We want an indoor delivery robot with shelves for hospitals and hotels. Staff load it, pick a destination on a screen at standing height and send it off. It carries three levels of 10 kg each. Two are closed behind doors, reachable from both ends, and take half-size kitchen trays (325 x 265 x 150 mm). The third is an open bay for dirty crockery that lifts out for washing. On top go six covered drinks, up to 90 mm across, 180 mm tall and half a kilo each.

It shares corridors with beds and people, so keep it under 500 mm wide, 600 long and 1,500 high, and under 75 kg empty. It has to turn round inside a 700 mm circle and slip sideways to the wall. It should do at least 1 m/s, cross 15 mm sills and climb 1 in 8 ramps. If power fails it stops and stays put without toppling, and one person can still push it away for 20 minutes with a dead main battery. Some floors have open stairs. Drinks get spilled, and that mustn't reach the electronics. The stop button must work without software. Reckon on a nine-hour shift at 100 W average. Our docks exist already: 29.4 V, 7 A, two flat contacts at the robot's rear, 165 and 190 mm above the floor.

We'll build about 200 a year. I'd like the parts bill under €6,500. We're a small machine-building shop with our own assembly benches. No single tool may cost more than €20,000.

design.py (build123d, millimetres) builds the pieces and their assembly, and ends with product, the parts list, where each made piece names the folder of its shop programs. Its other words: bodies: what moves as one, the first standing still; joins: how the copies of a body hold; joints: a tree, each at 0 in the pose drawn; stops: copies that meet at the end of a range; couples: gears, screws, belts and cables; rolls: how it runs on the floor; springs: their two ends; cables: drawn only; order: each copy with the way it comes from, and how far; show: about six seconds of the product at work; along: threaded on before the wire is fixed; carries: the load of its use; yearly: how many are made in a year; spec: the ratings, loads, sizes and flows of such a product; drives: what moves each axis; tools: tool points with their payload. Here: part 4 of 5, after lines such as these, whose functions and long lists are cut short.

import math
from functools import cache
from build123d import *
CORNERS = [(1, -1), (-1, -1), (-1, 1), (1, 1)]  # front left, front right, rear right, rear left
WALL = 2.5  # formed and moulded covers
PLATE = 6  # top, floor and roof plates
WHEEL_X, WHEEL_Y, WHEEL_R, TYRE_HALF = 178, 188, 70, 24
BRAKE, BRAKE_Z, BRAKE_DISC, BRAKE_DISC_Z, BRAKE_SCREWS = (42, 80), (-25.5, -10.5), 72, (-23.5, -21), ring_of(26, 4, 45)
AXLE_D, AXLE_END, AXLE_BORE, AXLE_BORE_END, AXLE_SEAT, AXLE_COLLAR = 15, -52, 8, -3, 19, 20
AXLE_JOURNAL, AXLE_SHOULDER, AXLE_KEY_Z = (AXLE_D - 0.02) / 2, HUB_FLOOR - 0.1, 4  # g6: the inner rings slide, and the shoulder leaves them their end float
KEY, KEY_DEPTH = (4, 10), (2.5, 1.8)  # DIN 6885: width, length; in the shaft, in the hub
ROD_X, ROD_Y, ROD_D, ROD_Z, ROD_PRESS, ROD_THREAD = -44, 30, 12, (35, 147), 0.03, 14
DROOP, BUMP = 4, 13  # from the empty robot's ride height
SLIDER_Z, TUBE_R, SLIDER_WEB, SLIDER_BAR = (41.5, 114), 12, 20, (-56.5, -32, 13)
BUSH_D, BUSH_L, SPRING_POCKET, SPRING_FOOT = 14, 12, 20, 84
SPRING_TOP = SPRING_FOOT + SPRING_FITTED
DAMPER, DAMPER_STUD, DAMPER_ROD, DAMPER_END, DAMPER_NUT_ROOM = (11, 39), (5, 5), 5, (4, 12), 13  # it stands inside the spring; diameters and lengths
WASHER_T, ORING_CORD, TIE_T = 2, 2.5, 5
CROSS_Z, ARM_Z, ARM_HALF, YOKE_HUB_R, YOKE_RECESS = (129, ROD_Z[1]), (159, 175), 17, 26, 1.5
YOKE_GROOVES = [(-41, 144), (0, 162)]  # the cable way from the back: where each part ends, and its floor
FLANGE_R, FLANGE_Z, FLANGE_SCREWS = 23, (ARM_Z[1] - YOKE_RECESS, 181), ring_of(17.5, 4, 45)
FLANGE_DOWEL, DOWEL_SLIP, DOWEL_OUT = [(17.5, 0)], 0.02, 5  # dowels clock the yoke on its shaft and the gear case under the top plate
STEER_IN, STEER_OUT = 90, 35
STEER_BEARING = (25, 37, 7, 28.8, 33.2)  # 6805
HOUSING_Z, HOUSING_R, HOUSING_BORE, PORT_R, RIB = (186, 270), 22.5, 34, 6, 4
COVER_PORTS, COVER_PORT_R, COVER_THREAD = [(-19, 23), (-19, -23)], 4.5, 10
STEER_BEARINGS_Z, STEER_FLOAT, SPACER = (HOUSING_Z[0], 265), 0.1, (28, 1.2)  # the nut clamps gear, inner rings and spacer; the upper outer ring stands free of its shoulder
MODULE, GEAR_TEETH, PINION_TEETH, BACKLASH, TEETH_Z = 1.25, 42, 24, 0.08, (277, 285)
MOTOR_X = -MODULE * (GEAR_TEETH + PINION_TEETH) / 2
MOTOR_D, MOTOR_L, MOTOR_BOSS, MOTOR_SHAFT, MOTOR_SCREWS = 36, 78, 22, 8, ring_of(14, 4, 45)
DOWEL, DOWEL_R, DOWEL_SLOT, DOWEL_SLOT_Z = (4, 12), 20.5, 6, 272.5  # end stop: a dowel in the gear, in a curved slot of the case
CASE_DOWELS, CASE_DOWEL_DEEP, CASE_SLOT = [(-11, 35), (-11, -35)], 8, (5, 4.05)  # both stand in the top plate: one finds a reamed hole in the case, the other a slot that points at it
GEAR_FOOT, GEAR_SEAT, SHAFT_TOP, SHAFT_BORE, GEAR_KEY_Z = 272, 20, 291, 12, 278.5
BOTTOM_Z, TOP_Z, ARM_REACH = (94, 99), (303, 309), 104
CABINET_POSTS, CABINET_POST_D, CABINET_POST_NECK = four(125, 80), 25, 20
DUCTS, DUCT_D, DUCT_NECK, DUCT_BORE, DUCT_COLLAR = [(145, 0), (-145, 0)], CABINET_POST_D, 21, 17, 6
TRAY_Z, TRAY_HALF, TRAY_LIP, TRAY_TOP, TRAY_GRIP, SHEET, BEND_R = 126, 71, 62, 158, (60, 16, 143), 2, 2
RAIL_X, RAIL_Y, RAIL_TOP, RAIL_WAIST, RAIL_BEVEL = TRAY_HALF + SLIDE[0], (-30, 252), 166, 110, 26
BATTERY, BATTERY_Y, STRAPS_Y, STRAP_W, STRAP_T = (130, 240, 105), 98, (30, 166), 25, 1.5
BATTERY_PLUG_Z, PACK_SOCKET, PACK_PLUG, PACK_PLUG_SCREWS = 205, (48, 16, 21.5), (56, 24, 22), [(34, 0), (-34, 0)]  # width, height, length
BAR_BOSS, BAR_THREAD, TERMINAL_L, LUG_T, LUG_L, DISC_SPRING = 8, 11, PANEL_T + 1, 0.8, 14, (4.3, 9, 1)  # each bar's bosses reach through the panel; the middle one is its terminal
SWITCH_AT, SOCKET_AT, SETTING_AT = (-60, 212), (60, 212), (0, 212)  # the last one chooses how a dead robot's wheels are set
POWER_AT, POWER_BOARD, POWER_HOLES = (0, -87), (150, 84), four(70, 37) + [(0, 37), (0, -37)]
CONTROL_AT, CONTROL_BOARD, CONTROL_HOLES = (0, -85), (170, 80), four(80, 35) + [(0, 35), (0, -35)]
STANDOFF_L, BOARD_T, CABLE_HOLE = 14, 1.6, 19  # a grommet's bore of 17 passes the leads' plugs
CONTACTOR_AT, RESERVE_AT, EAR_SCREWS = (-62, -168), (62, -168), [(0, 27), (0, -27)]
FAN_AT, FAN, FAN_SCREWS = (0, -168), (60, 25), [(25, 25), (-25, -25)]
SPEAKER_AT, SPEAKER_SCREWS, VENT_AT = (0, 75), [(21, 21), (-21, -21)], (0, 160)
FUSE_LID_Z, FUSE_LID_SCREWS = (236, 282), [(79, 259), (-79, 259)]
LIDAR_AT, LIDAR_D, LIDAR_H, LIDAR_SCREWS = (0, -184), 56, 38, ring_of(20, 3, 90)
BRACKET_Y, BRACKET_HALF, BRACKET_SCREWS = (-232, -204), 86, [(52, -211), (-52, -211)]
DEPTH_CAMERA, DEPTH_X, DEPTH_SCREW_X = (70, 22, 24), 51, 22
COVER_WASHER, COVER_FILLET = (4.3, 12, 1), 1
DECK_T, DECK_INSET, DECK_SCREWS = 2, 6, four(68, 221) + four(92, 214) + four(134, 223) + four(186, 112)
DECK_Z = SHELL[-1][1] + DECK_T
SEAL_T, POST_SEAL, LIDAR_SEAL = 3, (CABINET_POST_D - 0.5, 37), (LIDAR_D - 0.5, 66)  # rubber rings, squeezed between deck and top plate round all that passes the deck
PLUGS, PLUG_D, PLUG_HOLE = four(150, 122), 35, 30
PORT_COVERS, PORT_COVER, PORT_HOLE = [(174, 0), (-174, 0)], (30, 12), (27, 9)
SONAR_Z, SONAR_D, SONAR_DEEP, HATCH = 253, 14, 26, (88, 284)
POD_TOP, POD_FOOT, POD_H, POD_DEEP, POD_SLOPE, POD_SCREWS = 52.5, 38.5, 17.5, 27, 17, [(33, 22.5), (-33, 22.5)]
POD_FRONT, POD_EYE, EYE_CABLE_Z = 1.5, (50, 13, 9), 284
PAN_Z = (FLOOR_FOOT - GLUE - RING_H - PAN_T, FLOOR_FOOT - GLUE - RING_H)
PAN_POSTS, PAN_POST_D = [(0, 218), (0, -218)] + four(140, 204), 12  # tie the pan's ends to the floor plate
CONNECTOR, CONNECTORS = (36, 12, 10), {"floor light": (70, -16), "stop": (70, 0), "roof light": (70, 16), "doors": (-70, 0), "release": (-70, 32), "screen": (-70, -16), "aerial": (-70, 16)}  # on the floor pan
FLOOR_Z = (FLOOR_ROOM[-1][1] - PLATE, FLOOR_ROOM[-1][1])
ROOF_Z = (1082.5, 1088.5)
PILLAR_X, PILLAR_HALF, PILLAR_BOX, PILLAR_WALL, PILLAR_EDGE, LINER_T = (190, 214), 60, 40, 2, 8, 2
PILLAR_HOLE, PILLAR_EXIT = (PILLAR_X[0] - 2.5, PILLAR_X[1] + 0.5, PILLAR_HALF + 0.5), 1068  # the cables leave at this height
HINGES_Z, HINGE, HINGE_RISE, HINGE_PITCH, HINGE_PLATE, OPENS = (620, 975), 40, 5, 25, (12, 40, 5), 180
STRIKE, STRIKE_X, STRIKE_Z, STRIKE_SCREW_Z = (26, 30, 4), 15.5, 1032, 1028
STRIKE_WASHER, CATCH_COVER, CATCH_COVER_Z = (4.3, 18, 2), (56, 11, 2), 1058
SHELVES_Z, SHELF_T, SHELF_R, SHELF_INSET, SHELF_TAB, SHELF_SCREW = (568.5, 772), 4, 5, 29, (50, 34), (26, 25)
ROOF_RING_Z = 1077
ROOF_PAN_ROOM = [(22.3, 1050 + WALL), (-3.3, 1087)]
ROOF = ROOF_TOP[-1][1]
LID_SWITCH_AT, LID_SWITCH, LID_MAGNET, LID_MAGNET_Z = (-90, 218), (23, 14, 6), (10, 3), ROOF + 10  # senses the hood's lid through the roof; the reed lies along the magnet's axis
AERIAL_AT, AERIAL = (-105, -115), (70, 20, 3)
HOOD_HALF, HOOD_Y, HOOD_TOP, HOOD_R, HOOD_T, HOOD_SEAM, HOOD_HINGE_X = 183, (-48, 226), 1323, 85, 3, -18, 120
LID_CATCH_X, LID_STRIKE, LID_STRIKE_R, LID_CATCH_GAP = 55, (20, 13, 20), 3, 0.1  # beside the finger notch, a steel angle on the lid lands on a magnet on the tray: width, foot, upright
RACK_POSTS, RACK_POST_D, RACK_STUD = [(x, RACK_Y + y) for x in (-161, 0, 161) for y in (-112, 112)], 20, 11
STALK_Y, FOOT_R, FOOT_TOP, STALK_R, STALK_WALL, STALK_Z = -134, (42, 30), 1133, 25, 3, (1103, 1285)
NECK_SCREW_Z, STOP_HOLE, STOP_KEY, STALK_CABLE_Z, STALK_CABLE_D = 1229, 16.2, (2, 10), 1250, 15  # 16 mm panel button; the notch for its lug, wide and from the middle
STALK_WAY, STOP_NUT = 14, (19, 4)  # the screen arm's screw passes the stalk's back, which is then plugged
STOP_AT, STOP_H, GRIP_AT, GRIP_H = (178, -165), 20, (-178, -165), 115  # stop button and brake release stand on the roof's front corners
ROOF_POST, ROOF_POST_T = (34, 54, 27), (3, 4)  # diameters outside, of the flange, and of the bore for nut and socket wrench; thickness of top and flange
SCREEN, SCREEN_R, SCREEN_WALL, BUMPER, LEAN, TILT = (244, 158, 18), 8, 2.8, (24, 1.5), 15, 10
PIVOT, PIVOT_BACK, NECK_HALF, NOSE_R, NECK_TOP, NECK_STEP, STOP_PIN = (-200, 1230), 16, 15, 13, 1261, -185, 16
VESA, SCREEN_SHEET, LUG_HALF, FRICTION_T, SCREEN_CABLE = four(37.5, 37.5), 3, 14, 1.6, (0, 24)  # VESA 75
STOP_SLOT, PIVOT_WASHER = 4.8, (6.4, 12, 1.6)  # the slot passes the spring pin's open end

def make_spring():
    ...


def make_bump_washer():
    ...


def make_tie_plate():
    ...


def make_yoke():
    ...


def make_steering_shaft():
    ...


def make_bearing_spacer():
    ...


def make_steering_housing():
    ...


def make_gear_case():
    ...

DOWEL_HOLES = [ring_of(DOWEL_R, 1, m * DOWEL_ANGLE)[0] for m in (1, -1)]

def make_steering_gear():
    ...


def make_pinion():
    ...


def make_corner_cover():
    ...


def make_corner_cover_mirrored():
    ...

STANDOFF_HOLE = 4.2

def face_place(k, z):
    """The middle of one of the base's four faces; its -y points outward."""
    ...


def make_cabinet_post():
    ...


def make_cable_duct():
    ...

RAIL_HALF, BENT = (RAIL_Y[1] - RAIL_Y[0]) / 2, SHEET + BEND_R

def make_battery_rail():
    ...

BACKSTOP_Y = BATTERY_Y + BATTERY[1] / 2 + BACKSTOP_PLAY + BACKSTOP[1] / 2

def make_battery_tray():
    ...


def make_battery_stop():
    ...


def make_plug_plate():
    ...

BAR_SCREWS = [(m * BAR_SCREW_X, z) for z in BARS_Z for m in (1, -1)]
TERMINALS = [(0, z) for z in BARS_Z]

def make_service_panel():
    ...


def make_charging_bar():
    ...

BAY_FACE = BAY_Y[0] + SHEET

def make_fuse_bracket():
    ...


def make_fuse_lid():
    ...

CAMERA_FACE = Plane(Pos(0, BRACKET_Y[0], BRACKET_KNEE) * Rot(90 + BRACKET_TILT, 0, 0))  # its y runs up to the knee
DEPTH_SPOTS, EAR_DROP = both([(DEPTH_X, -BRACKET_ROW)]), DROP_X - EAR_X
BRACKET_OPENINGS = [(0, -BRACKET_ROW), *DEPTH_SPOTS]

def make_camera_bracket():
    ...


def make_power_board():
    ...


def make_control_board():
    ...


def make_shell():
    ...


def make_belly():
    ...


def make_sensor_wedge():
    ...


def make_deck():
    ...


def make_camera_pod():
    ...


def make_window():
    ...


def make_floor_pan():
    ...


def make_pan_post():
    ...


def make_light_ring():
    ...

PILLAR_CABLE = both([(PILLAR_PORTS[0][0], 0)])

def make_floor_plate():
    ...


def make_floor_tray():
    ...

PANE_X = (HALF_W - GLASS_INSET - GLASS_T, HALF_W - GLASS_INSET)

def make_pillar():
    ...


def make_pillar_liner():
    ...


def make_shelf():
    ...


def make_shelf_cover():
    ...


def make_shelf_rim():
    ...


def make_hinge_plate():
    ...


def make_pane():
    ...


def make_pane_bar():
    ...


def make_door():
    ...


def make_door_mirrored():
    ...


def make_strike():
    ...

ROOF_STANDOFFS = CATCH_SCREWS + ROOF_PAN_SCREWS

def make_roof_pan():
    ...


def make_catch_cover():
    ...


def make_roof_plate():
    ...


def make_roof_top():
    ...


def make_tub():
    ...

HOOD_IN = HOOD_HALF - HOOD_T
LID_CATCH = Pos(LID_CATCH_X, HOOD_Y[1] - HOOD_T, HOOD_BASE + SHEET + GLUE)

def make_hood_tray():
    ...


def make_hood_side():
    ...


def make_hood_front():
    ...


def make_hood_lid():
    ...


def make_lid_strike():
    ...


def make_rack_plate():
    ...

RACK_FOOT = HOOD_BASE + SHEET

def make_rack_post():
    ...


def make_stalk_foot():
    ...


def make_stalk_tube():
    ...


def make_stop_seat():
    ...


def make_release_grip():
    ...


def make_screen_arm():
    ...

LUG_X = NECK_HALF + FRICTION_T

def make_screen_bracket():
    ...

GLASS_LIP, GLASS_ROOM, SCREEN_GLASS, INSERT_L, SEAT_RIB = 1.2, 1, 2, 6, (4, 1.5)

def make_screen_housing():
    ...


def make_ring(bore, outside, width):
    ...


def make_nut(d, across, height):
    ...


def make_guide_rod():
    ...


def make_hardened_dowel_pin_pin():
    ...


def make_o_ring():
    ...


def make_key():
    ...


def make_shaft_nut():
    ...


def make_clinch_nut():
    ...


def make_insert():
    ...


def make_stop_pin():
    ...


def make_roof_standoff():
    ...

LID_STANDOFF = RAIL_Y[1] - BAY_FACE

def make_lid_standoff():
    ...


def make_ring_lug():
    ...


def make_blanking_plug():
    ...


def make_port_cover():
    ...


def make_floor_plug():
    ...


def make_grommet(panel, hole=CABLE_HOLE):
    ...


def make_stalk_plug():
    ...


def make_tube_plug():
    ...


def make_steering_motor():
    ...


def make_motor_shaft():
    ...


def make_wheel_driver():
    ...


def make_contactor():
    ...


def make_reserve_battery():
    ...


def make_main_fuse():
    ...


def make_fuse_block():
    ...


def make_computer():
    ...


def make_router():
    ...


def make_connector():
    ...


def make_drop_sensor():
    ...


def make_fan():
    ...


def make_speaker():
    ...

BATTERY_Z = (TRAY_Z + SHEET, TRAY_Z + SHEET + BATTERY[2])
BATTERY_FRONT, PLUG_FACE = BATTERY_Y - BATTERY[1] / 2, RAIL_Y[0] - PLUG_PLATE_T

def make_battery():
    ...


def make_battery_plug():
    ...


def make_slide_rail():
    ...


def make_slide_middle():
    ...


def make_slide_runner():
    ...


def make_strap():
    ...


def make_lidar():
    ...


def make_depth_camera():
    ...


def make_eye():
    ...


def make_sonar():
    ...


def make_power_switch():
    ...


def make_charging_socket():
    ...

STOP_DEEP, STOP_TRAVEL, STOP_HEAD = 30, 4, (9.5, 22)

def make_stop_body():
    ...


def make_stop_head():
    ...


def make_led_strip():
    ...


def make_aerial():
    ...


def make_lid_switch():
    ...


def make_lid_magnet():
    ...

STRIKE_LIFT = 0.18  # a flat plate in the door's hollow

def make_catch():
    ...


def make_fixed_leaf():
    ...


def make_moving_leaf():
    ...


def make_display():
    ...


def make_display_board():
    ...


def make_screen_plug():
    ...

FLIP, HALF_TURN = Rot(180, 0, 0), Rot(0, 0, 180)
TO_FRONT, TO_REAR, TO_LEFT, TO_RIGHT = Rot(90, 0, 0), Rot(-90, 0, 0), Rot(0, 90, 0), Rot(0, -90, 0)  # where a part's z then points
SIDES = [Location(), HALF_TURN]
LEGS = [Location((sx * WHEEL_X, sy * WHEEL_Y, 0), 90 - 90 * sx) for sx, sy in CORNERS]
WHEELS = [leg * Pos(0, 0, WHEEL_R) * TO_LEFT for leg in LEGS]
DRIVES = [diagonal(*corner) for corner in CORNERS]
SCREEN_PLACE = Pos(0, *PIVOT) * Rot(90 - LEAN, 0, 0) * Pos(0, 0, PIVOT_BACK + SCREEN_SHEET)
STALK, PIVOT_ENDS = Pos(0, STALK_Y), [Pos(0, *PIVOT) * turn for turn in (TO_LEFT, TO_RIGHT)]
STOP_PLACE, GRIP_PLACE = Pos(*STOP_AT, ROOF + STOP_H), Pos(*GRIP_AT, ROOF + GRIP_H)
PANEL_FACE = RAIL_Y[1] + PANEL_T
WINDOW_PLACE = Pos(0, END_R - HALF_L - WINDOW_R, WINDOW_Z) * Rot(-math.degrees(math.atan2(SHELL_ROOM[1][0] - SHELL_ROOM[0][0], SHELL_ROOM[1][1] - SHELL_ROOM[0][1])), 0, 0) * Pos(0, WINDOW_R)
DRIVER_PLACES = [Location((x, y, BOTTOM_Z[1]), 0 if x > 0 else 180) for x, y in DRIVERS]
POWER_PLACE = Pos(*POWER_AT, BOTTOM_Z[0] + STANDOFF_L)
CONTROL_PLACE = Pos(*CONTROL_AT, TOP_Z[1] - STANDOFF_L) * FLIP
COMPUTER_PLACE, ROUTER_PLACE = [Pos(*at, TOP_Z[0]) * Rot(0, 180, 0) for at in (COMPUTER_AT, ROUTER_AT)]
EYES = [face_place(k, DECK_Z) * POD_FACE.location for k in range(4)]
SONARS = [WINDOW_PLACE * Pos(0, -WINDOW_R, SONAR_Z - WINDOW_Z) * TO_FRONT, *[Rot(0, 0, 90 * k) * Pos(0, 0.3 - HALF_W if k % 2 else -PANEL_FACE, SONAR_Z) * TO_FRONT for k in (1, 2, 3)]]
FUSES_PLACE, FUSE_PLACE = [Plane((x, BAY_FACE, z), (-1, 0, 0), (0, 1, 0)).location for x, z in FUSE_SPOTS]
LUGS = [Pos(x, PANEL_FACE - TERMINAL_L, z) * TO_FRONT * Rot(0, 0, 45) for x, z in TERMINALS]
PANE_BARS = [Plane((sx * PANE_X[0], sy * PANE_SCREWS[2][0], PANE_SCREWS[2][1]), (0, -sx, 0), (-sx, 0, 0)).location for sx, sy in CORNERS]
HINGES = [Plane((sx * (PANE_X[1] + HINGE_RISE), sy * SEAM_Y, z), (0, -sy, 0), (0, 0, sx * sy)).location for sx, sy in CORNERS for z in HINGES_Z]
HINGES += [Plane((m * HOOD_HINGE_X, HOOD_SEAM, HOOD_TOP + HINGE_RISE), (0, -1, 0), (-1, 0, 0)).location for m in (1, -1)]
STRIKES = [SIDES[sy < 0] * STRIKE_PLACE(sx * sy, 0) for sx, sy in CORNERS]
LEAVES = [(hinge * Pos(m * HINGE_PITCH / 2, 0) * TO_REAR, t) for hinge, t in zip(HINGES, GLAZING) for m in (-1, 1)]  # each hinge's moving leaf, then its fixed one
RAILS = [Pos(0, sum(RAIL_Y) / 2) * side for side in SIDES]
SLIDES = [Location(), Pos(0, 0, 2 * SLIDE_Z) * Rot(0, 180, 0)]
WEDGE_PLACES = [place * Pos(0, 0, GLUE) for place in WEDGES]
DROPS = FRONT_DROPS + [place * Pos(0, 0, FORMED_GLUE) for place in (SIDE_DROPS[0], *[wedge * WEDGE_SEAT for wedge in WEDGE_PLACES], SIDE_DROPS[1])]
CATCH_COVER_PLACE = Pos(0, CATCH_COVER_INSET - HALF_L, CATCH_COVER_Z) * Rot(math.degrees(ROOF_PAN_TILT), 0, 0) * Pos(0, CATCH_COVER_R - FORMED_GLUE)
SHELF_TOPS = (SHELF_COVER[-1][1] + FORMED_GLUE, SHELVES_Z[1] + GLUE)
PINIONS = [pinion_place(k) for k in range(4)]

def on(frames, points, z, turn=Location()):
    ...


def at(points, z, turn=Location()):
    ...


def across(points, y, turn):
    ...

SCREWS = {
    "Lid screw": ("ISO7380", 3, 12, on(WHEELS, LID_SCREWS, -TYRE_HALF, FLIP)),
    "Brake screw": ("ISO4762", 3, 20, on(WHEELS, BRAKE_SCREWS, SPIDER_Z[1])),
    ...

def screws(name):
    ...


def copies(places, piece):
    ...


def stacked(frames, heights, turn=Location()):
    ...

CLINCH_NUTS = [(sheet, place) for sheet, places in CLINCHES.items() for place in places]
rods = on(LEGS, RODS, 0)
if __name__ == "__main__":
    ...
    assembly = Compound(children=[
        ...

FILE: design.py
        *copies(on(LEGS, [(ROD_X, 0)], YOKE_GROOVES[0][1]), make_nut(DAMPER_END[0], 7, 5)),  # Damper nut
        *copies(stacked(rods, [SLIDER_Z[0], SLIDER_Z[1] - BUSH_L]), make_ring(ROD_D + 0.04, BUSH_D + 0.02, BUSH_L)),  # Guide bush
        *copies(on(LEGS, [(ROD_X, 0)], SPRING_FOOT), make_spring()),  # Spring
        *copies(stacked(rods, [CROSS_Z[0] - WASHER_T]), make_bump_washer()),  # Bump washer
        *copies(stacked(rods, [ROD_Z[0] + ORING_CORD / 2]), make_o_ring()),  # Droop ring
        *copies(rods, make_guide_rod()),  # Guide rod
        *copies(LEGS, make_tie_plate()),  # Tie plate
        *copies(LEGS, make_yoke()),  # Yoke
        *copies(LEGS, make_steering_shaft()),  # Steering shaft
        *copies(stacked(LEGS, STEER_BEARINGS_Z), make_ring(STEER_BEARING[0], STEER_BEARING[3], STEER_BEARING[2])),  # Steering bearing inner
        *copies(stacked(LEGS, STEER_BEARINGS_Z), make_ring(STEER_BEARING[3] + 0.2, *STEER_BEARING[1:3])),  # Steering bearing outer
        *copies(LEGS, make_bearing_spacer()),  # Bearing spacer
        *copies(DRIVES, make_steering_housing()),  # Steering housing
        *copies(DRIVES, make_gear_case()),  # Gear case
        *copies(LEGS, make_steering_gear()),  # Steering gear
        *copies([leg * Pos(*DOWEL_HOLES[sx * sy < 0], TEETH_Z[1] - DOWEL[1]) for leg, (sx, sy) in zip(LEGS, CORNERS)], make_hardened_dowel_pin_pin()),  # Stop dowel
        *copies(on(LEGS, FLANGE_DOWEL, FLANGE_Z[0] + DOWEL_OUT - DOWEL[1]) + on(DRIVES, CASE_DOWELS, TOP_Z[1] - DOWEL[1]), make_hardened_dowel_pin_pin()),  # Locating dowel
        *copies(on(LEGS, [(GEAR_SEAT / 2 - KEY_DEPTH[0], 0)], GEAR_KEY_Z) + on(WHEELS, [(AXLE_SEAT / 2 - KEY_DEPTH[0], 0)], AXLE_KEY_Z), make_key()),  # Key
        *copies(stacked(LEGS, [TEETH_Z[1]]), make_shaft_nut()),  # Shaft nut
        *copies(on(DRIVES, [(MOTOR_X, 0)], HOUSING_Z[1]), make_steering_motor()),  # Steering motor
        *copies(stacked(PINIONS, [HOUSING_Z[1]]), make_motor_shaft()),  # Motor shaft
        *copies(PINIONS, make_pinion()),  # Pinion
        *copies(SIDES, make_corner_cover()),  # Corner cover
        *copies(SIDES, make_corner_cover_mirrored()),  # Mirrored corner cover
        *copies(on(DRIVES, COVER_PORTS, HOUSING_Z[0] - WALL, FLIP), make_ring(*COVER_WASHER)),  # Cover washer
        *copies(RAILS, make_battery_rail()),  # Battery rail
        *copies(SLIDES, make_slide_rail()),  # Slide rail
        *copies(SLIDES, make_slide_middle()),  # Slide middle
        *copies(SLIDES, make_slide_runner()),  # Slide runner
        Location() * make_battery_tray(),  # Battery tray-1
        Pos(0, BACKSTOP_Y, BATTERY_Z[0]) * make_battery_stop(),  # Battery stop-1
        Location() * make_battery(),  # Battery-1
        Location() * make_plug_plate(),  # Plug plate-1
        Pos(0, PLUG_FACE, BATTERY_PLUG_Z) * TO_FRONT * make_battery_plug(),  # Battery plug-1
        *copies([place for _, place in CLINCH_NUTS], make_clinch_nut()),  # Clinch nut
        *copies([Pos(0, y) for y in STRAPS_Y], make_strap()),  # Battery strap
        Location() * make_service_panel(),  # Service panel-1
        *copies(across(TERMINALS, PANEL_FACE, TO_REAR), make_charging_bar()),  # Charging bar
        *copies(across(BAR_SCREWS, RAIL_Y[1], TO_FRONT) + at(PAN_POSTS, PAN_Z[0], FLIP), make_ring(*COVER_WASHER)),  # Large washer
        *copies(LUGS, make_ring_lug()),  # Ring lug
        *copies(stacked(LUGS, [LUG_T]), make_ring(*DISC_SPRING)),  # Terminal washer
        across([SWITCH_AT], PANEL_FACE, TO_REAR)[0] * make_power_switch(),  # Power switch-1
        across([SOCKET_AT], PANEL_FACE, TO_REAR)[0] * make_charging_socket(),  # Charging socket-1
        across([SETTING_AT], PANEL_FACE, TO_REAR)[0] * make_power_switch(),  # Wheel switch-1
        *copies(across([SWITCH_AT, SOCKET_AT, SETTING_AT], RAIL_Y[1], TO_FRONT) + [GRIP_PLACE * Pos(0, 0, -ROOF_POST_T[0]) * FLIP], make_nut(16, 19, 2.5)),  # Panel nut
        *copies(DRIVER_PLACES, make_wheel_driver()),  # Wheel driver
        Pos(*CONTACTOR_AT, BOTTOM_Z[1]) * make_contactor(),  # Contactor-1
        Pos(*RESERVE_AT, BOTTOM_Z[1]) * make_reserve_battery(),  # Reserve battery-1
        Location() * make_fuse_bracket(),  # Fuse bracket-1
        FUSE_PLACE * make_main_fuse(),  # Main fuse-1
        FUSES_PLACE * make_fuse_block(),  # Fuse block-1
        *copies(across(FUSE_LID_SCREWS, BAY_FACE, TO_REAR), make_lid_standoff()),  # Lid standoff
        Location() * make_fuse_lid(),  # Fuse lid-1
        Pos(*FAN_AT, BOTTOM_Z[1]) * make_fan(),  # Fan-1
        Pos(*SPEAKER_AT, BOTTOM_Z[1]) * make_speaker(),  # Speaker-1
        *copies(DROPS, make_drop_sensor()),  # Drop sensor
        *copies(WEDGE_PLACES, make_sensor_wedge()),  # Sensor wedge
        *copies(on([POWER_PLACE], POWER_HOLES, -STANDOFF_L) + on([CONTROL_PLACE], CONTROL_HOLES, -STANDOFF_L), make_ring(3, STANDOFF_HOLE, STANDOFF_L)),  # Board standoff
        POWER_PLACE * make_power_board(),  # Power board-1
        CONTROL_PLACE * make_control_board(),  # Control board-1
        COMPUTER_PLACE * make_computer(),  # Computer-1
        ROUTER_PLACE * make_router(),  # Router-1
        Pos(*LIDAR_AT, TOP_Z[1]) * make_lidar(),  # Lidar-1
        Location() * make_camera_bracket(),  # Camera bracket-1
        *copies(on([CAMERA_FACE.location], DEPTH_SPOTS, 0), make_depth_camera()),  # Depth camera
        Location() * make_belly(),  # Belly-1
        Location() * make_shell(),  # Shell-1
        WINDOW_PLACE * make_window(),  # Window-1
        *copies(SONARS, make_sonar()),  # Ultrasonic sensor
        Location() * make_deck(),  # Deck-1
        *copies(at(CABINET_POSTS + DUCTS, TOP_Z[1]), make_ring(*POST_SEAL, SEAL_T)),  # Post seal
        Pos(*LIDAR_AT, TOP_Z[1]) * make_ring(*LIDAR_SEAL, SEAL_T),  # Lidar seal-1
        *copies([face_place(k, DECK_Z) for k in range(4)], make_camera_pod()),  # Camera pod
        *copies(on([face_place(k, DECK_Z) for k in range(4)], POD_SCREWS, -DECK_T - WALL, FLIP), make_nut(3, 5.5, 4)),  # Pod nut
        *copies(EYES, make_eye()),  # Upward camera
        *copies(at(PLUGS, DECK_Z), make_blanking_plug()),  # Blanking plug
        *copies(at(PORT_COVERS, DECK_Z), make_port_cover()),  # Port cover
        *copies(at([LIDAR_AT], TOP_Z[0], FLIP) + at(PILLAR_CABLE, FLOOR_Z[0], FLIP), make_grommet(PLATE)),  # Plate grommet
        *copies(on([CAMERA_FACE.location], BRACKET_OPENINGS, -SHEET, FLIP) + across([(0, EYE_CABLE_Z)], BRACKET_Y[0] + SHEET, TO_REAR) + on(SIDES, [(PILLAR_X[0], 0)], PILLAR_EXIT, TO_RIGHT)
                + across([(0, SONAR_Z)], BAY_FACE, TO_REAR), make_grommet(SHEET)),  # Sheet grommet
        *copies(at(CABINET_POSTS, 0), make_cabinet_post()),  # Cabinet post
        *copies(at(DUCTS, 0), make_cable_duct()),  # Cable duct
        Location() * make_floor_pan(),  # Floor pan-1
        *copies(at(PAN_POSTS, 0), make_pan_post()),  # Pan post
        *copies(at(list(CONNECTORS.values())[:5], PAN_Z[1]), make_connector()),  # Loom connector
        Pos(*CONNECTORS["screen"], PAN_Z[1]) * make_connector(),  # Screen coupler-1
        Pos(*CONNECTORS["aerial"], PAN_Z[1]) * make_connector(),  # Aerial coupler-1
        *copies([Pos(0, 0, z) for z in (PAN_Z[1], ROOF_RING_Z)], make_light_ring()),  # Light ring
        *copies([Pos(0, 0, z) for z in (PAN_Z[1], ROOF_RING_Z)], make_led_strip()),  # LED strip
        Location() * make_floor_plate(),  # Floor plate-1
        Location() * make_floor_tray(),  # Floor tray-1
        *copies(at(CABINET_POSTS + PAN_POSTS, 0), make_floor_plug()),  # Floor plug
        Location() * make_tub(),  # Tub-1
        *copies(SIDES, make_pillar()),  # Pillar
        *copies(SIDES, make_pillar_liner()),  # Pillar liner
        *copies([Pos(0, 0, z) for z in SHELVES_Z], make_shelf()),  # Shelf
        Location() * make_shelf_cover(),  # Shelf cover-1
        *copies([Pos(0, 0, z) * side for z in SHELF_TOPS for side in SIDES], make_shelf_rim()),  # Shelf rim
        *copies([Pos(sx * sum(PANE_X) / 2, 0) * SIDES[sy < 0] for sx, sy in CORNERS], make_pane()),  # Pane
        *copies(PANE_BARS, make_pane_bar()),  # Pane bar
        *copies(SIDES, make_door()),  # Door
        *copies(SIDES, make_door_mirrored()),  # Mirrored door
        *copies(HINGES[:8], make_fixed_leaf()),  # Fixed leaf
        *copies(HINGES[:8], make_moving_leaf()),  # Moving leaf
        *copies(HINGES[8:], make_fixed_leaf()),  # Hood fixed leaf
        *copies(HINGES[8:], make_moving_leaf()),  # Hood moving leaf
        *copies([leaf * Pos(0, 0, -HINGE_RISE - t) * FLIP for leaf, t in LEAVES], make_hinge_plate()),  # Hinge plate
        *copies([place * Pos(0, -STRIKE_LIFT, STRIKE_Z) * TO_FRONT for place in STRIKES], make_strike()),  # Strike
        *copies(stacked(SCREWS["Strike screw"][3], [0], FLIP), make_ring(*STRIKE_WASHER)),  # Strike washer
        *copies(SIDES, make_catch()),  # Catch
        Location() * make_roof_pan(),  # Roof pan-1
        *copies([side * CATCH_COVER_PLACE for side in SIDES], make_catch_cover()),  # Catch cover
        Location() * make_roof_plate(),  # Roof plate-1
        *copies(at(ROOF_STANDOFFS, 0), make_roof_standoff()),  # Roof standoff
        Location() * make_roof_top(),  # Roof top-1

        Pos(*AERIAL_AT, ROOF_Z[1]) * make_aerial(),  # Aerial-1
        Location() * make_hood_tray(),  # Hood tray-1
        *copies([Pos(x, 0) for x in (HOOD_IN, -HOOD_HALF)], make_hood_side()),  # Hood side
        Location() * make_hood_front(),  # Hood front-1
        Location() * make_hood_lid(),  # Hood lid-1
        Pos(LID_SWITCH_AT[0], HOOD_Y[1] - HOOD_T, LID_MAGNET_Z) * TO_FRONT * make_lid_magnet(),  # Lid magnet-1
        LID_CATCH * Pos(0, -(BENT + LID_STRIKE[1]) / 2) * make_lid_magnet(),  # Lid magnet-2
        LID_CATCH * Pos(0, 0, LID_MAGNET[1] + LID_CATCH_GAP) * make_lid_strike(),  # Lid strike-1
        Pos(*LID_SWITCH_AT, ROOF_Z[1]) * Rot(0, 0, 90) * make_lid_switch(),  # Lid switch-1
        *copies(at(RACK_POSTS, 0), make_rack_post()),  # Rack post
        Location() * make_rack_plate(),  # Rack plate-1
        STALK * make_stalk_foot(),  # Stalk foot-1
        STALK * make_stalk_tube(),  # Stalk tube-1
        STALK * Pos(0, 0, STALK_Z[1]) * make_tube_plug(),  # Tube plug-1
        STALK * Pos(0, STALK_R - STALK_WALL, NECK_SCREW_Z) * TO_REAR * make_stalk_plug(),  # Stalk plug-1
        Pos(*GRIP_AT, ROOF) * make_release_grip(),  # Release grip-1
        GRIP_PLACE * make_power_switch(),  # Release button-1
        Pos(*STOP_AT, ROOF) * make_stop_seat(),  # Stop seat-1
        STOP_PLACE * make_stop_body(),  # Stop button-1
        STOP_PLACE * make_stop_head(),  # Stop head-1
        STOP_PLACE * Pos(0, 0, -ROOF_POST_T[0]) * FLIP * make_nut(16, *STOP_NUT),  # Stop nut-1
        Location() * make_screen_arm(),  # Screen arm-1
        STALK * Pos(0, STALK_WALL + 1 - STALK_R, STALK_CABLE_Z) * TO_FRONT * make_ring(STALK_CABLE_D - 1.5, STALK_CABLE_D - 0.1, 25),  # Cable sleeve-1
        SCREEN_PLACE * make_screen_bracket(),  # Screen bracket-1
        SCREEN_PLACE * Pos(*SCREEN_CABLE, -SCREEN_SHEET) * FLIP * make_grommet(SCREEN_SHEET + WALL, STALK_CABLE_D),  # Screen grommet-1
        SCREEN_PLACE * make_screen_housing(),  # Screen housing-1
        SCREEN_PLACE * make_display(),  # Display-1
        SCREEN_PLACE * make_display_board(),  # Display board-1
        SCREEN_PLACE * Pos(*SCREEN_CABLE, INSERT_L) * make_screen_plug(),  # Screen plug-1
        *copies(on([SCREEN_PLACE], VESA, INSERT_L), make_insert()),  # Insert
        *copies(stacked(PIVOT_ENDS, [NECK_HALF]), make_ring(6.4, 18, FRICTION_T)),  # Friction washer
        *copies(stacked(PIVOT_ENDS, [LUG_X + SCREEN_SHEET]), make_ring(*PIVOT_WASHER)),  # Pivot washer
        Pos(-LUG_X - SCREEN_SHEET - PIVOT_WASHER[2], *PIVOT) * TO_RIGHT * make_nut(6, 10, 7),  # Pivot nut-1
        Pos(-20, PIVOT[0] + STOP_PIN, PIVOT[1]) * TO_LEFT * make_stop_pin(),  # Stop pin-1
        *screws("Lid screw"),  # Lid screw
        *screws("Clamp screw"),  # Clamp screw
        *screws("Yoke screw"),  # Yoke screw
        *screws("Motor screw"),  # Motor screw
        *screws("Pinion set screw"),  # Pinion set screw
        *screws("Cover screw"),  # Cover screw
        *screws("Steering screw"),  # Steering screw
        *screws("Post foot screw"),  # Post foot screw
        *screws("Post head screw"),  # Post head screw
        *screws("Rail screw"),  # Rail screw
        *screws("Unit screw"),  # Unit screw
        *screws("Fan screw"),  # Fan screw
        *screws("Sensor screw"),  # Sensor screw
        *screws("Board screw"),  # Board screw
        *screws("Computer screw"),  # Computer screw
        *screws("Lidar screw"),  # Lidar screw
        *screws("Camera screw"),  # Camera screw
        *screws("Bracket screw"),  # Bracket screw
        *screws("Cabinet foot screw"),  # Cabinet foot screw
        *screws("Cabinet head screw"),  # Cabinet head screw
        *screws("Belly screw"),  # Belly screw
        *screws("Deck screw"),  # Deck screw
        *screws("Pod screw"),  # Pod screw
        *screws("Bar screw"),  # Bar screw
        *screws("Panel screw"),  # Panel screw
        *screws("Lock screw"),  # Lock screw
        *screws("Plug screw"),  # Plug screw
        *screws("Pillar foot screw"),  # Pillar foot screw
        *screws("Pillar head screw"),  # Pillar head screw
        *screws("Shelf screw"),  # Shelf screw
        *screws("Strike screw"),  # Strike screw
        *screws("Catch screw"),  # Catch screw
        *screws("Roof pan screw"),  # Roof pan screw
        *screws("Stalk screw"),  # Stalk screw
        *screws("Stalk set screw"),  # Stalk set screw
        *screws("Arm screw"),  # Arm screw
        *screws("Pivot bolt"),  # Pivot bolt
        *screws("Screen screw"),  # Screen screw
        *screws("Rack screw"),  # Rack screw
        *screws("Hood screw"),  # Hood screw
        *screws("Brake screw"),  # Brake screw
        *screws("Tie screw"),  # Tie screw
        *screws("Girder screw"),  # Girder screw
        *screws("Slide screw"),  # Slide screw
        *screws("Backstop screw"),  # Backstop screw
        *screws("Hinge screw"),  # Hinge screw
        *screws("Fuse screw"),  # Fuse screw
        *screws("Pan screw"),  # Pan screw
        *screws("Pan post screw"),  # Pan post screw
        *screws("Pane screw"),  # Pane screw
        *screws("Roof post screw"),  # Roof post screw
    ])


# ---------------------------------------------------------------- the product

def named(piece, *numbers):
    return [f"{piece}-{n}" for n in numbers]


def of(k, *pieces, each=1):
    """The copies of these pieces that belong to corner k."""
    return [f"{piece}-{k * each + n + 1}" for piece in pieces for n in range(each)]


def point(place, x=0, y=0, z=0):
    return [round(v, 3) for v in (place * Pos(x, y, z)).position]


def way(place, sign=1):
    return [round(sign * v, 5) + 0.0 for v in place.z_axis.direction]


def made(material, finish, **more):
    return {"material": material, "finish": finish, **more}


def unit(name, finish, grams, material="plastic", **more):
    return {"bought": name, "finish": finish, "grams": grams, "material": material, **more}


def thread(d, pitch, z0, z1, male=False, at=(0, 0)):
    return {"male": male, "d": d, "pitch": pitch, "from": [*at, z0], "to": [*at, z1]}


AL, AL_SHEET, AL_PROFILE = "aluminium 6061-T6", "aluminium 5052-H32", "aluminium 6063-T6"
DARK, BLACK, SMOKED = "#3a3b3d plastic", "#161617 plastic", "clear"
MADE = {
    "Bottom plate": made(AL, "aluminium"), "Top plate": made(AL, "aluminium"), "Frame post": made(AL, "aluminium"),
    "Hub": made(AL, "black anodised aluminium"), "Hub lid": made(AL, "black anodised aluminium"), "Tyre": made("rubber NR", "black rubber"), "Wheel cap": made("ASA", "white plastic"),
    "Axle": made("alloy steel 42CrMo4", "blackened steel"), "Slider": made(AL_PROFILE, "black anodised aluminium"), "Spring": made("spring steel", "zinc steel"), "Bump washer": made("rubber EPDM", "black rubber"),
    "Yoke": made(AL, "black anodised aluminium"), "Steering shaft": made("steel C45", "blackened steel", threads=[thread(GEAR_SEAT, 1, SHAFT_TOP, 284, True)]),
    "Steering housing": made(AL_PROFILE, "aluminium"), "Gear case": made(AL, "aluminium"), "Steering gear": made("steel C45", "steel"), "Pinion": made("steel C45", "steel"),
    "Corner cover": made("ASA", BLACK), "Mirrored corner cover": made("ASA", BLACK),
    "Battery rail": made(AL_SHEET, "aluminium"), "Battery tray": made(AL_SHEET, "aluminium"), "Service panel": made("ABS", DARK), "Charging bar": made("brass C360", "nickel"),
    "Power board": made("FR4", "green"), "Control board": made("FR4", "green"), "Camera bracket": made(AL_SHEET, "aluminium"),
    "Belly": made("ASA", DARK), "Shell": made("ASA", DARK), "Window": made("acrylic", "#060608 plastic"), "Deck": made(AL_SHEET, "#1c5a9c paint"), "Camera pod": made("ASA", "#41679c plastic"),
    "Cabinet post": made(AL, "black anodised aluminium"), "Cable duct": made("ABS", "black plastic"), "Floor pan": made("ABS", BLACK), "Light ring": made("acrylic", "#2ee8ea plastic"),
    "Floor plate": made(AL, "aluminium"), "Floor tray": made("ASA", DARK), "Tub": made("HDPE", "#101011 plastic"),
    "Pillar": made(AL_PROFILE, "silver anodised aluminium"), "Pillar liner": made("ABS", BLACK), "Shelf": made(AL_SHEET, "#2b2b2d paint"), "Shelf cover": made("ABS", "#2b2b2d plastic"),
    "Pane": made("acrylic", "clear"), "Door": made("acrylic", "clear"), "Mirrored door": made("acrylic", "clear"), "Strike": made("stainless steel 430", "stainless steel"),
    "Roof pan": made("ASA", DARK), "Roof plate": made(AL, "aluminium"), "Roof top": made("ASA", DARK),
    "Hood tray": made(AL_SHEET, "black paint"), "Hood side": made("acrylic", SMOKED), "Hood front": made("acrylic", SMOKED), "Hood lid": made("acrylic", SMOKED),
    "Rack post": made(AL, "dark grey anodised aluminium", threads=[thread(6, 1, RACK_FOOT - RACK_STUD, RACK_FOOT - 2, True)]), "Rack plate": made(AL_SHEET, "black paint"),
    "Stalk foot": made(AL, "#303032 paint"), "Stalk tube": made(AL, "#303032 paint"), "Screen arm": made(AL, "black anodised aluminium"),
    "Screen bracket": made("structural steel S355", "black paint"), "Screen housing": made("PC-ABS", BLACK), "Plug plate": made(AL, "aluminium"),
    "Girder": made(AL_SHEET, "aluminium"), "Tie plate": made(AL, "black anodised aluminium"), "Bearing spacer": made("structural steel S355", "steel"), "Battery stop": made(AL, "aluminium"),
    "Shelf rim": made("acrylic", "clear"), "Hinge plate": made(AL, "black anodised aluminium"), "Catch cover": made("ABS", BLACK),
    "Axle clamp": made("structural steel S355", "blackened steel"), "Fuse bracket": made(AL_SHEET, "aluminium"), "Fuse lid": made("ABS", DARK), "Sensor wedge": made("PA12", BLACK),
    "Pan post": made(AL, "aluminium"), "Pane bar": made(AL, "black anodised aluminium"), "Stop seat": made(AL, "#e0b400 paint"), "Release grip": made(AL, "black anodised aluminium"), "Lid strike": made("stainless steel 430", "stainless steel"),
}
MADE["Roof plate"]["threads"] = [thread(6, 1, ROOF_Z[1], ROOF_Z[0], at=p) for p in RACK_POSTS]
HUB_MOTOR = "outer-rotor hub motor set 24 V 150 W, 5 N m rated, 15 N m peak, 27 slots, 30 magnets"
STEERING_MOTOR = "brushless planetary gear motor 36 mm, 24 V 30 W, 100 to 1, 60 rpm, 3 N m rated, 6 N m peak, CAN driver and multi-turn absolute encoder that needs no battery"
WHEEL_ENCODER = "magnetic encoder ring and reader 48, 4096 steps"
WHEEL_BRAKE = "spring-applied disc brake 80 x 15, 4 N m, 24 V, 8 W to release and 2 W to hold"
BALL_SLIDE = "telescopic ball slide 35 x 12.7 x 300, full extension, with end stop and release lever, 35 kg a pair"
DOOR_HINGE, HOOD_HINGE = [f"torque hinge 40 x 40, {torque} N m, black zinc alloy, countersunk for M4" for torque in (0.15, 0.8)]
OIL_DAMPER = "miniature hydraulic damper 11 x 39, stroke 20, double acting, 2 N s/mm, M5 stud and M4 rod end"
DOWEL_PIN = "hardened dowel pin 4 m6 x 12, steel, ISO 8734"
LARGE_WASHER = "large washer ISO 7093 M4, 12 x 1"
STOP = "slim emergency stop mushroom switch, M16 mount with lug and hexagon nut, twist to release, 2 NC"
DISPLAY = "10.1 inch touch display with its controller and USB-C lead, 8 W"
BOUGHT = {
    "Stator": unit(HUB_MOTOR, "steel", 620, "electrical steel"), "Winding": unit(HUB_MOTOR, "copper", 300, "copper"), "Magnet ring": unit(HUB_MOTOR, "nickel", 245, "steel and NdFeB"),
    "Encoder reader": unit(WHEEL_ENCODER, "green plastic", 3), "Encoder ring": unit(WHEEL_ENCODER, "dark grey", 7, "ferrite"),
    "Wheel bearing inner": {"bought": "BEARING 6002"}, "Wheel bearing outer": {"bought": "BEARING 6002"},
    "Steering bearing inner": {"bought": "BEARING 6805"}, "Steering bearing outer": {"bought": "BEARING 6805"},
    "Axle seal": unit("shaft seal 15 x 24 x 4", "black rubber", 3, "rubber NBR"),
    "Brake body": unit(WHEEL_BRAKE, "blackened steel", 355, "steel", threads=[thread(3, 0.5, BRAKE_Z[1], BRAKE_Z[1] - 7, at=p) for p in BRAKE_SCREWS]), "Brake disc": unit(WHEEL_BRAKE, "dark grey", 20, "friction lining"),
    "Wheel connector": unit("sealed hub motor connector 12 x 40, 3 poles of 15 A and 8 signal poles", "black plastic", 12, "TPU"),
    "Guide bush": unit("wrapped bush 12 x 14 x 12, PTFE lined", "bronze", 3.5, "bronze"), "Droop ring": {"bought": "ORING 12x2.5"},
    "Guide rod": unit("linear shaft 12 h6 x 112, hardened, ground and hard-chromed, one end tapped M6", "chrome", 96, "hardened shaft steel", threads=[thread(6, 1, ROD_Z[0], ROD_Z[0] + ROD_THREAD)]),
    "Damper body": unit(OIL_DAMPER, "nickel", 17, "steel", threads=[thread(5, 0.8, 0, -DAMPER_STUD[1], True)]), "Damper rod": unit(OIL_DAMPER, "chrome", 7, "steel", threads=[thread(4, 0.7, 2, DAMPER_END[1], True)]),
    "Damper nut": {"bought": "ISO10511 M4"},
    "Stop dowel": unit(DOWEL_PIN, "steel", 1.2, "bearing steel 100Cr6"), "Locating dowel": unit(DOWEL_PIN, "steel", 1.2, "bearing steel 100Cr6"),
    "Cover washer": unit(LARGE_WASHER, "zinc steel", 0.8, "steel"), "Large washer": unit(LARGE_WASHER, "zinc steel", 0.8, "steel"),
    "Ring lug": unit("crimped ring terminal M4, 2.5 mm2, tinned", "tin", 0.8, "copper"), "Terminal washer": unit("conical spring washer DIN 6796 M4, 4.3 x 9 x 1", "zinc steel", 0.4, "spring steel"),
    "Post seal": unit("flat rubber gasket 24.5 x 37 x 3", "black rubber", 2, "rubber EPDM"), "Lidar seal": unit("flat rubber gasket 55.5 x 66 x 3", "black rubber", 3.5, "rubber EPDM"),
    "Key": unit("parallel key DIN 6885 A 4 x 4 x 10", "steel", 1, "steel C45"),
    "Shaft nut": unit("slotted nut DIN 981 KM4, M20x1, with locking patch", "steel", 19, "steel", threads=[thread(GEAR_SEAT, 1, 0, 6)]),
    "Steering motor": unit(STEERING_MOTOR, "steel", 340, "steel", threads=[thread(3, 0.5, 0, -7, at=p) for p in MOTOR_SCREWS]), "Motor shaft": unit(STEERING_MOTOR, "steel", 15, "steel C45"),
    "Battery": unit("lithium-ion battery pack 25.2 V 40 Ah, 56 cells 21700, with protection board, thermistor and CAN, 80 A", "#2458b8 plastic", 4800),
    "Battery plug": unit("blind-mate drawer connector, floating insert, 2 poles of 100 A and 4 signal poles", "black plastic", 60, "PA6-GF30"),
    "Reserve battery": unit("lithium-ion reserve battery 25.2 V 0.8 Ah, 7 cells 14500, with its own charger, protection board and thermistor, 3 A", "#2458b8 plastic", 190),
    "Battery strap": unit("hook-and-loop strap 25 x 650", "black fabric", 15, "fabric"),
    "Slide rail": unit(BALL_SLIDE, "zinc steel", 130, "steel"), "Slide middle": unit(BALL_SLIDE, "zinc steel", 110, "steel"), "Slide runner": unit(BALL_SLIDE, "zinc steel", 60, "steel"),
    "Power switch": unit("latching push switch 16 mm, 24 V 5 A", "stainless steel", 14, "stainless steel", threads=[thread(16, 1, -0.5, -10, True)]),
    "Wheel switch": unit("latching push switch 16 mm, flush, 1 NO and 1 NC, 24 V 5 A", "stainless steel", 14, "stainless steel", threads=[thread(16, 1, -0.5, -10, True)]),
    "Release button": unit("momentary push switch 16 mm, 1 NO and 1 NC, 24 V 5 A", "stainless steel", 14, "stainless steel", threads=[thread(16, 1, -0.5, -10, True)]),
    "Charging socket": unit("circular connector GX16, 2 poles, 7 A", "nickel", 12, "zinc", threads=[thread(16, 1, -0.5, -10, True)]),
    "Panel nut": unit("panel nut M16x1", "nickel", 3, "brass", threads=[thread(16, 1, 0, 2.5)]),
    "Wheel driver": unit("dual servo driver for hub motors, 24 V, 2 x 15 A, 30 A peak, CAN, with torque-off input and two brake outputs", "black anodised aluminium", 420, "aluminium"),
    "Contactor": unit("DC contactor 100 A, coil 24 V 4 W", "black plastic", 190), "Main fuse": unit("MIDI fuse 60 A 58 V in its panel holder, wired from the back", "black plastic", 45),
    "Fuse block": unit("split-bus blade fuse block 32 V, 100 A, wired from the back, with fuses of 30, 30, 10 and 10 A", "black plastic", 85),
    "Fan": unit("fan 60 x 25, 12 V 2 W", "black plastic", 55), "Speaker": unit("speaker 52 mm, 4 ohm 5 W", "black", 60, "steel"),
    "Drop sensor": unit("laser drop sensor 14 mm, range 1 m, 100 readings a second, 5 V 0.15 W", "black plastic", 5),
    "Board standoff": {"bought": f"STANDOFF M3x{STANDOFF_L}"},
    "Computer": unit("fanless navigation computer with gyroscope and amplifier, 9 to 36 V, 25 W and 25 W more for its ports", "dark grey anodised aluminium", 850, "aluminium"),
    "Router": unit("4G and Wi-Fi router, 12 V 4 W", "grey paint", 160, "aluminium"),
    "Lidar": unit("360 degree lidar 56 mm, 5 V 2 W", "#202022 plastic", 110, threads=[thread(3, 0.5, 0, 6, at=p) for p in LIDAR_SCREWS]),
    "Depth camera": unit("USB depth camera 70 x 24 x 22, 5 V 2 W", "black anodised aluminium", 55, "aluminium", threads=[thread(3, 0.5, 0, 6, at=(m * DEPTH_SCREW_X, 0)) for m in (1, -1)]),
    "Ultrasonic sensor": unit("push-in ultrasonic sensor 14 mm in a rubber sleeve, with plug, 5 V, RS485", "#1e1e20 plastic", 8, "TPE"), "Upward camera": unit("time-of-flight camera 50 x 13, 5 V 1 W", "#08080a plastic", 9),
    "Blanking plug": unit("hole plug 30, flat", "#6d7884 plastic", 2, "LDPE"),
    "Port cover": unit("oblong hole plug 30 x 12, flat", "#14181e plastic", 0.6, "LDPE"), "Floor plug": unit("flush sealing plug 14", "dark grey rubber", 0.5, "silicone"), "Stalk plug": unit("flush sealing plug 14", "dark grey rubber", 0.5, "silicone"),
    "Loom connector": unit("sealed in-line connector, 4 poles, 3 A", "black plastic", 6, "PA6"), "Screen coupler": unit("sealed USB-C coupler", "black plastic", 6, "PA6"), "Aerial coupler": unit("sealed FAKRA coupler", "#5a1030 plastic", 6, "PA6"),
    "Plate grommet": unit("cable grommet 19, bore 17, for 6 mm plate", "black plastic", 0.6, "PA6"), "Sheet grommet": unit("cable grommet 19, bore 17, for 2 mm sheet", "black plastic", 0.4, "PA6"),
    "LED strip": unit("LED strip 5 mm, 1.7 m, IP65, 12 V 6 W", "white plastic", 22, "polyimide"),
    "Fixed leaf": unit(DOOR_HINGE, "black paint", 32, "zinc"), "Moving leaf": unit(DOOR_HINGE, "black paint", 24, "zinc"),
    "Hood fixed leaf": unit(HOOD_HINGE, "black paint", 32, "zinc"), "Hood moving leaf": unit(HOOD_HINGE, "black paint", 24, "zinc"), "Strike washer": unit("plastic washer M4, 4.3 x 18 x 2, wide, nylon", "black plastic", 0.5, "PA6"),
    "Catch": unit("double magnetic catch 56 x 20, 2 x 10 N, with a reed switch for each strike, in series", "dark grey plastic", 30),
    "Lid switch": unit("cased reed switch 23 x 14 x 6, normally open, 15 mm reach", "black plastic", 3), "Lid magnet": {"bought": f"MAGNET {LID_MAGNET[0]}x{LID_MAGNET[1]}"},
    "Lid standoff": unit(f"hexagon standoff M4 x {LID_STANDOFF} + 6, male and female", "nickel", 14, "brass", threads=[thread(4, 0.7, 0, -6, True), thread(4, 0.7, LID_STANDOFF, LID_STANDOFF - 10)]),
    "Roof standoff": unit("hexagon standoff M4 x 30 + 6, male and female", "nickel", 9, "brass", threads=[thread(4, 0.7, ROOF_Z[1], ROOF_Z[0], True), thread(4, 0.7, ROOF_PAN_ROOM[0][1], ROOF_PAN_ROOM[0][1] + 10)]),
    "Aerial": unit("self-adhesive 4G and Wi-Fi aerial 70 x 20", "black plastic", 6),
    "Cable sleeve": unit("insulating sleeve 15 x 25", "black plastic", 0.7, "PA6"), "Screen grommet": unit("cable grommet 15, for 5 to 6 mm panel", "black plastic", 0.4, "PA6"),
    "Tube plug": unit("ribbed plug for round tube 50 x 3", "#303032 plastic", 11, "LDPE"),
    "Stop button": unit(STOP, "black plastic", 10, "PA6", threads=[thread(16, 1, -0.5, -10, True)]), "Stop head": unit(STOP, "red plastic", 6, "PA6"), "Stop nut": unit(STOP, "grey plastic", 1.5, "PA6", threads=[thread(16, 1, 0, STOP_NUT[1])]),
    "Display": unit(DISPLAY, "#100c48 plastic", 380, "glass"), "Display board": unit(DISPLAY, "green plastic", 45), "Screen plug": unit(DISPLAY, "black plastic", 3),
    "Insert": {"bought": f"INSERT M4x{INSERT_L}"}, "Pivot washer": {"bought": "ISO7089 M6"}, "Pivot nut": {"bought": "ISO7040 M6"}, "Pod nut": {"bought": "ISO10511 M3"}, "Clinch nut": {"bought": "CLINCH M4"},
    "Friction washer": unit("plastic washer M6, 6.4 x 18 x 1.6, wide, nylon", "black plastic", 0.4, "PA6"), "Stop pin": unit("slotted spring pin ISO 8752 4 x 40, heavy duty", "blackened steel", 2.4, "spring steel"),
    **{name: {"bought": f"{standard} M{d}x{length}", "finish": "blackened steel"} for name, (standard, d, length, _) in SCREWS.items()},
}


def leaves(hinge):
    """The fixed and the moving one."""
    return of(hinge, "Fixed leaf", "Moving leaf") if hinge < 8 else of(hinge - 8, "Hood fixed leaf", "Hood moving leaf")


def moving_half(hinge):
    return [leaves(hinge)[1], f"Hinge plate-{2 * hinge + 1}", *of(2 * hinge, "Hinge screw", each=2)]


NAMES = ["front left", "front right", "rear right", "rear left"]
DOORS = ["Mirrored door-2", "Door-2", "Mirrored door-1", "Door-1"]
COVERS = ["Mirrored corner cover-2", "Corner cover-2", "Mirrored corner cover-1", "Corner cover-1"]
STEERING_RATIO = GEAR_TEETH / PINION_TEETH
bodies, joints, joins, stops, couples, drives, springs = {"frame": ["Bottom plate-1"]}, [], [], [], [], [], []
for k, (name, (sx, sy), leg) in enumerate(zip(NAMES, CORNERS, LEGS)):
    bodies[f"{name} leg"] = (of(k, "Yoke", "Steering shaft", "Bearing spacer", "Steering gear", "Stop dowel", "Locating dowel", "Key", "Shaft nut", "Spring", "Damper rod", "Damper nut", "Tie plate")
                             + of(k, "Steering bearing inner", "Guide rod", "Bump washer", "Droop ring", "Tie screw", each=2) + of(k, "Yoke screw", each=4))
    bodies[f"{name} slider"] = (of(k, "Slider", "Axle", "Stator", "Winding", "Encoder reader", "Brake body", "Wheel connector", "Axle clamp", "Damper body") + [f"Key-{k + 5}"]
                                + of(k, "Wheel bearing inner", "Clamp screw", each=2) + of(k, "Guide bush", "Brake screw", each=4))
    bodies[f"{name} wheel"] = of(k, "Hub", "Hub lid", "Tyre", "Wheel cap", "Magnet ring", "Encoder ring", "Axle seal", "Brake disc") + of(k, "Wheel bearing outer", each=2) + of(k, "Lid screw", each=6)
    bodies[f"{name} pinion"] = of(k, "Pinion", "Motor shaft", "Pinion set screw")
    bodies[f"{name} door"] = [DOORS[k], *of(k, "Strike", "Strike washer", "Strike screw"), *moving_half(2 * k), *moving_half(2 * k + 1)]
    joints += [
        {"name": f"{name} steering", "type": "hinge", "on": "frame", "moves": f"{name} leg", "at": point(leg, z=HOUSING_Z[0]), "axis": [0, 0, sx * sy], "range": [-STEER_OUT, STEER_IN]},
        {"name": f"{name} pinion", "type": "hinge", "on": "frame", "moves": f"{name} pinion", "at": point(PINIONS[k], z=TEETH_Z[0]), "axis": [0, 0, sx * sy]},
        {"name": f"{name} suspension", "type": "slide", "on": f"{name} leg", "moves": f"{name} slider", "at": point(leg, ROD_X, 0, WHEEL_R), "axis": [0, 0, 1], "range": [-DROOP, BUMP]},
        {"name": f"{name} wheel", "type": "hinge", "on": f"{name} slider", "moves": f"{name} wheel", "at": point(WHEELS[k]), "axis": [1, 0, 0]},
        {"name": f"{name} door", "type": "hinge", "on": "frame", "moves": f"{name} door", "at": point(HINGES[2 * k]), "axis": [0, 0, -sx * sy], "range": [0, OPENS],
         "holds_by": leaves(2 * k)}]  # the hinges' friction is 1.6 N at the strike, against the magnet's 10
    couples.append({"follows": f"{name} pinion", "drive": f"{name} steering", "ratio": -STEERING_RATIO, "between": of(k, "Pinion", "Steering gear")})
    drives += [{"joint": f"{name} steering", "by": of(k, "Steering motor", "Motor shaft"), "rated": 5, "peak": 10, "speed": 200},
               {"joint": f"{name} wheel", "by": of(k, "Stator", "Magnet ring"), "rated": 5, "peak": 15, "speed": 1060, "brake": True}]
    stops += [{"joint": f"{name} suspension", "at": BUMP, "between": [f"Slider-{k + 1}", f"Bump washer-{2 * k + 1}"]}, {"joint": f"{name} suspension", "at": -DROOP, "between": [f"Slider-{k + 1}", f"Droop ring-{2 * k + 1}"]},
              {"joint": f"{name} door", "at": 0, "between": [f"Strike-{k + 1}", "Catch-1" if sy > 0 else "Catch-2"]}, {"joint": f"{name} door", "at": OPENS, "between": [f"Moving leaf-{2 * k + 1}", f"Fixed leaf-{2 * k + 1}"]}]
    springs.append({"copy": f"Spring-{k + 1}", "from": [f"{name} slider", point(leg, ROD_X, 0, SPRING_FOOT)], "to": [f"{name} leg", point(leg, ROD_X, 0, SPRING_TOP)]})
    joins += [[*of(k, *pair), how] for *pair, how in (("Tyre", "Hub", "glue"), ("Wheel cap", "Hub", "snap"), ("Magnet ring", "Hub", "glue"), ("Encoder ring", "Hub", "glue"), ("Encoder reader", "Stator", "glue"), ("Stator", "Axle", "press"),
                                                         ("Axle seal", "Hub lid", "press"), ("Wheel connector", "Slider", "press"), ("Stop dowel", "Steering gear", "press"), ("Locating dowel", "Yoke", "press"))]
    joins += [[copy, "Top plate-1", "press"] for copy in of(k + 2, "Locating dowel", each=2)]
    joins += [[copy, seat, "press"] for copy, seat in zip(of(k, "Wheel bearing outer", each=2), of(k, "Hub", "Hub lid"))]
    joins += [[copy, f"{seat}-{k + 1}", "press"] for piece, seat, each in (("Guide rod", "Yoke", 2), ("Guide bush", "Slider", 4), ("Steering bearing outer", "Steering housing", 2), ("Steering bearing inner", "Steering shaft", 2)) for copy in of(k, piece, each=each)]
    joins += [[f"Upward camera-{k + 1}", f"Camera pod-{k + 1}", "glue"], [f"Ultrasonic sensor-{k + 1}", ("Window-1", "Shell-1", "Fuse lid-1", "Shell-1")[k], "press"], [f"Blanking plug-{k + 1}", "Deck-1", "snap"]]
    joins.append([f"Insert-{k + 1}", "Screen housing-1", "press"])  # knurled and melted in
    joins += [[copy, f"Yoke-{k + 1}", "glue"] for copy in of(k, "Bump washer", each=2)] + [[f"Shelf rim-{k + 1}", "Shelf cover-1" if k < 2 else "Shelf-2", "glue"]]
joins += [[copy, plate, "press"] for k, plate in enumerate(("Bottom plate-1", "Top plate-1")) for copy in of(k, "Board standoff", each=6)]
joins += [[f"Clinch nut-{n}", sheet, "press"] for n, (sheet, _) in enumerate(CLINCH_NUTS, 1)]
joins += [[f"Drop sensor-{n}", seat, "glue"] for n, seat in enumerate(named("Camera bracket", 1, 1) + ["Belly-1", *named("Sensor wedge", 1, 2), "Belly-1"], 1)]
FLOOR_PLUGS = of(0, "Floor plug", each=len(CABINET_POSTS + PAN_POSTS))
joins += [[copy, "Floor tray-1", "press"] for copy in FLOOR_PLUGS]
PAN_CONNECTORS = [*named("Loom connector", 1, 2, 3, 4, 5), "Screen coupler-1", "Aerial coupler-1"]
joins += [[copy, "Floor pan-1", "rests"] for copy in PAN_CONNECTORS]
joins += [[f"Plate grommet-{n}", plate, "snap"] for n, plate in enumerate(named("Top plate", 1) + named("Floor plate", 1, 1), 1)]
joins += [[f"Sheet grommet-{n}", sheet, "snap"] for n, sheet in enumerate(named("Camera bracket", 1, 1, 1, 1) + named("Pillar", 1, 2) + ["Fuse bracket-1"], 1)]
for n in (1, 2):
    joins += [[f"Pillar liner-{n}", f"Pillar-{n}", "glue"], [f"LED strip-{n}", f"Light ring-{n}", "glue"], [f"Hood side-{n}", "Hood front-1", "glue"], [f"Cable duct-{n}", "Floor pan-1", "glue"], [f"Sensor wedge-{n}", "Belly-1", "glue"],
              [f"Port cover-{n}", "Deck-1", "press"], [f"Catch cover-{n}", "Roof pan-1", "glue"], [f"Battery strap-{n}", "Battery-1", "tie"]]  # the straps close by hook and loop
joins += [["Window-1", "Shell-1", "glue"], ["Light ring-1", "Floor pan-1", "glue"], ["Floor tray-1", "Floor plate-1", "glue"], ["Shelf cover-1", "Shelf-1", "glue"], ["Tub-1", "Floor tray-1", "rests"], ["Battery-1", "Battery tray-1", "rests"],
          ["Light ring-2", "Roof pan-1", "glue"], ["Aerial-1", "Roof top-1", "glue"], ["Tube plug-1", "Stalk tube-1", "press"], ["Stalk plug-1", "Stalk tube-1", "press"], ["Display-1", "Screen housing-1", "glue"], ["Stop pin-1", "Screen arm-1", "press"], ["Cable sleeve-1", "Screen arm-1", "glue"],
          ["Screen grommet-1", "Screen bracket-1", "snap"], ["Screen grommet-1", "Screen housing-1", "snap"], ["Lid switch-1", "Roof top-1", "glue"], ["Lid magnet-1", "Hood lid-1", "glue"],
          ["Lid strike-1", "Hood lid-1", "glue"], ["Lid magnet-2", "Hood tray-1", "glue"]]
bodies["hood lid"] = ["Hood lid-1", "Lid magnet-1", "Lid strike-1", *moving_half(8), *moving_half(9)]
bodies["screen"] = ["Screen housing-1", "Screen bracket-1", "Screen grommet-1", "Display-1", "Display board-1", "Screen plug-1", *of(0, "Insert", "Screen screw", each=4), "Pivot bolt-1", "Pivot nut-1", *named("Pivot washer", 1, 2)]
bodies["stop head"] = ["Stop head-1"]
joints += [
    {"name": "hood lid", "type": "hinge", "on": "frame", "moves": "hood lid", "at": point(HINGES[8]), "axis": [1, 0, 0], "range": [0, OPENS], "holds_by": leaves(8)},  # 1.6 N m of friction against 1 N m of weight; its catch keeps it shut
    {"name": "screen tilt", "type": "hinge", "on": "frame", "moves": "screen", "at": [0, *PIVOT], "axis": [-1, 0, 0], "range": [-TILT, TILT], "holds_by": ["Friction washer-1", "Screen bracket-1"]},
    {"name": "stop button", "type": "slide", "on": "frame", "moves": "stop head", "at": point(STOP_PLACE), "axis": [0, 0, -1], "range": [0, STOP_TRAVEL]}]
stops += [{"joint": "hood lid", "at": 0, "between": ["Hood lid-1", "Hood side-1"]}, {"joint": "hood lid", "at": OPENS, "between": leaves(8)[::-1]},
          *[{"joint": "screen tilt", "at": end, "between": ["Screen bracket-1", "Stop pin-1"]} for end in (-TILT, TILT)]]

# Order of assembly
#   The battery runs out rearward on its slides, behind four screws. The fuses lie behind two screws of their own lid. A wheel comes off after its connector and two screws.
#   The cabinet lifts off after ten screws under the tub; its leads have loops that let it rise 150, and part at the connectors on the floor pan. Then pan, deck and shell come off.
#   The ultrasonic sensors' leads are plugged to the board while the base is open; each is drawn out through its sensor's hole, mated outside, and the sensor pushed home.
#   With belly and bottom plate lowered, the boards, the computer and each corner's yoke, cover and steering drive unscrew from beneath. Each steering encoder is zeroed on its end stop.
ABOVE, BENEATH, FRONT, REAR = [0, 0, 1], [0, 0, -1], [0, -1, 0], [0, 1, 0]


def put(names, direction=None, travel=30):
    return {"put": [names] if isinstance(names, str) else names, **({"from": direction, "travel": travel} if direction else {})}


def driven(name, first=0, count=None):
    """Steps that drive these screws home, those that point one way together."""
    _, _, length, places = SCREWS[name]
    ways = {}
    for n in range(first, first + (count or len(places))):
        ways.setdefault(tuple(way(places[n])), []).append(f"{name}-{n + 1}")
    return [put(names, list(direction), length + 8) for direction, names in ways.items()]


def group(name, steps, direction, travel):
    return [{"group": name, "steps": steps}, put("@" + name, direction, travel)]


def bearing(kind, n):
    return [f"{kind} bearing inner-{n}", f"{kind} bearing outer-{n}"]


def clinched(sheet):
    return [put(f"Clinch nut-{n}", way(place), 10) for n, (name, place) in enumerate(CLINCH_NUTS, 1) if name == sheet]
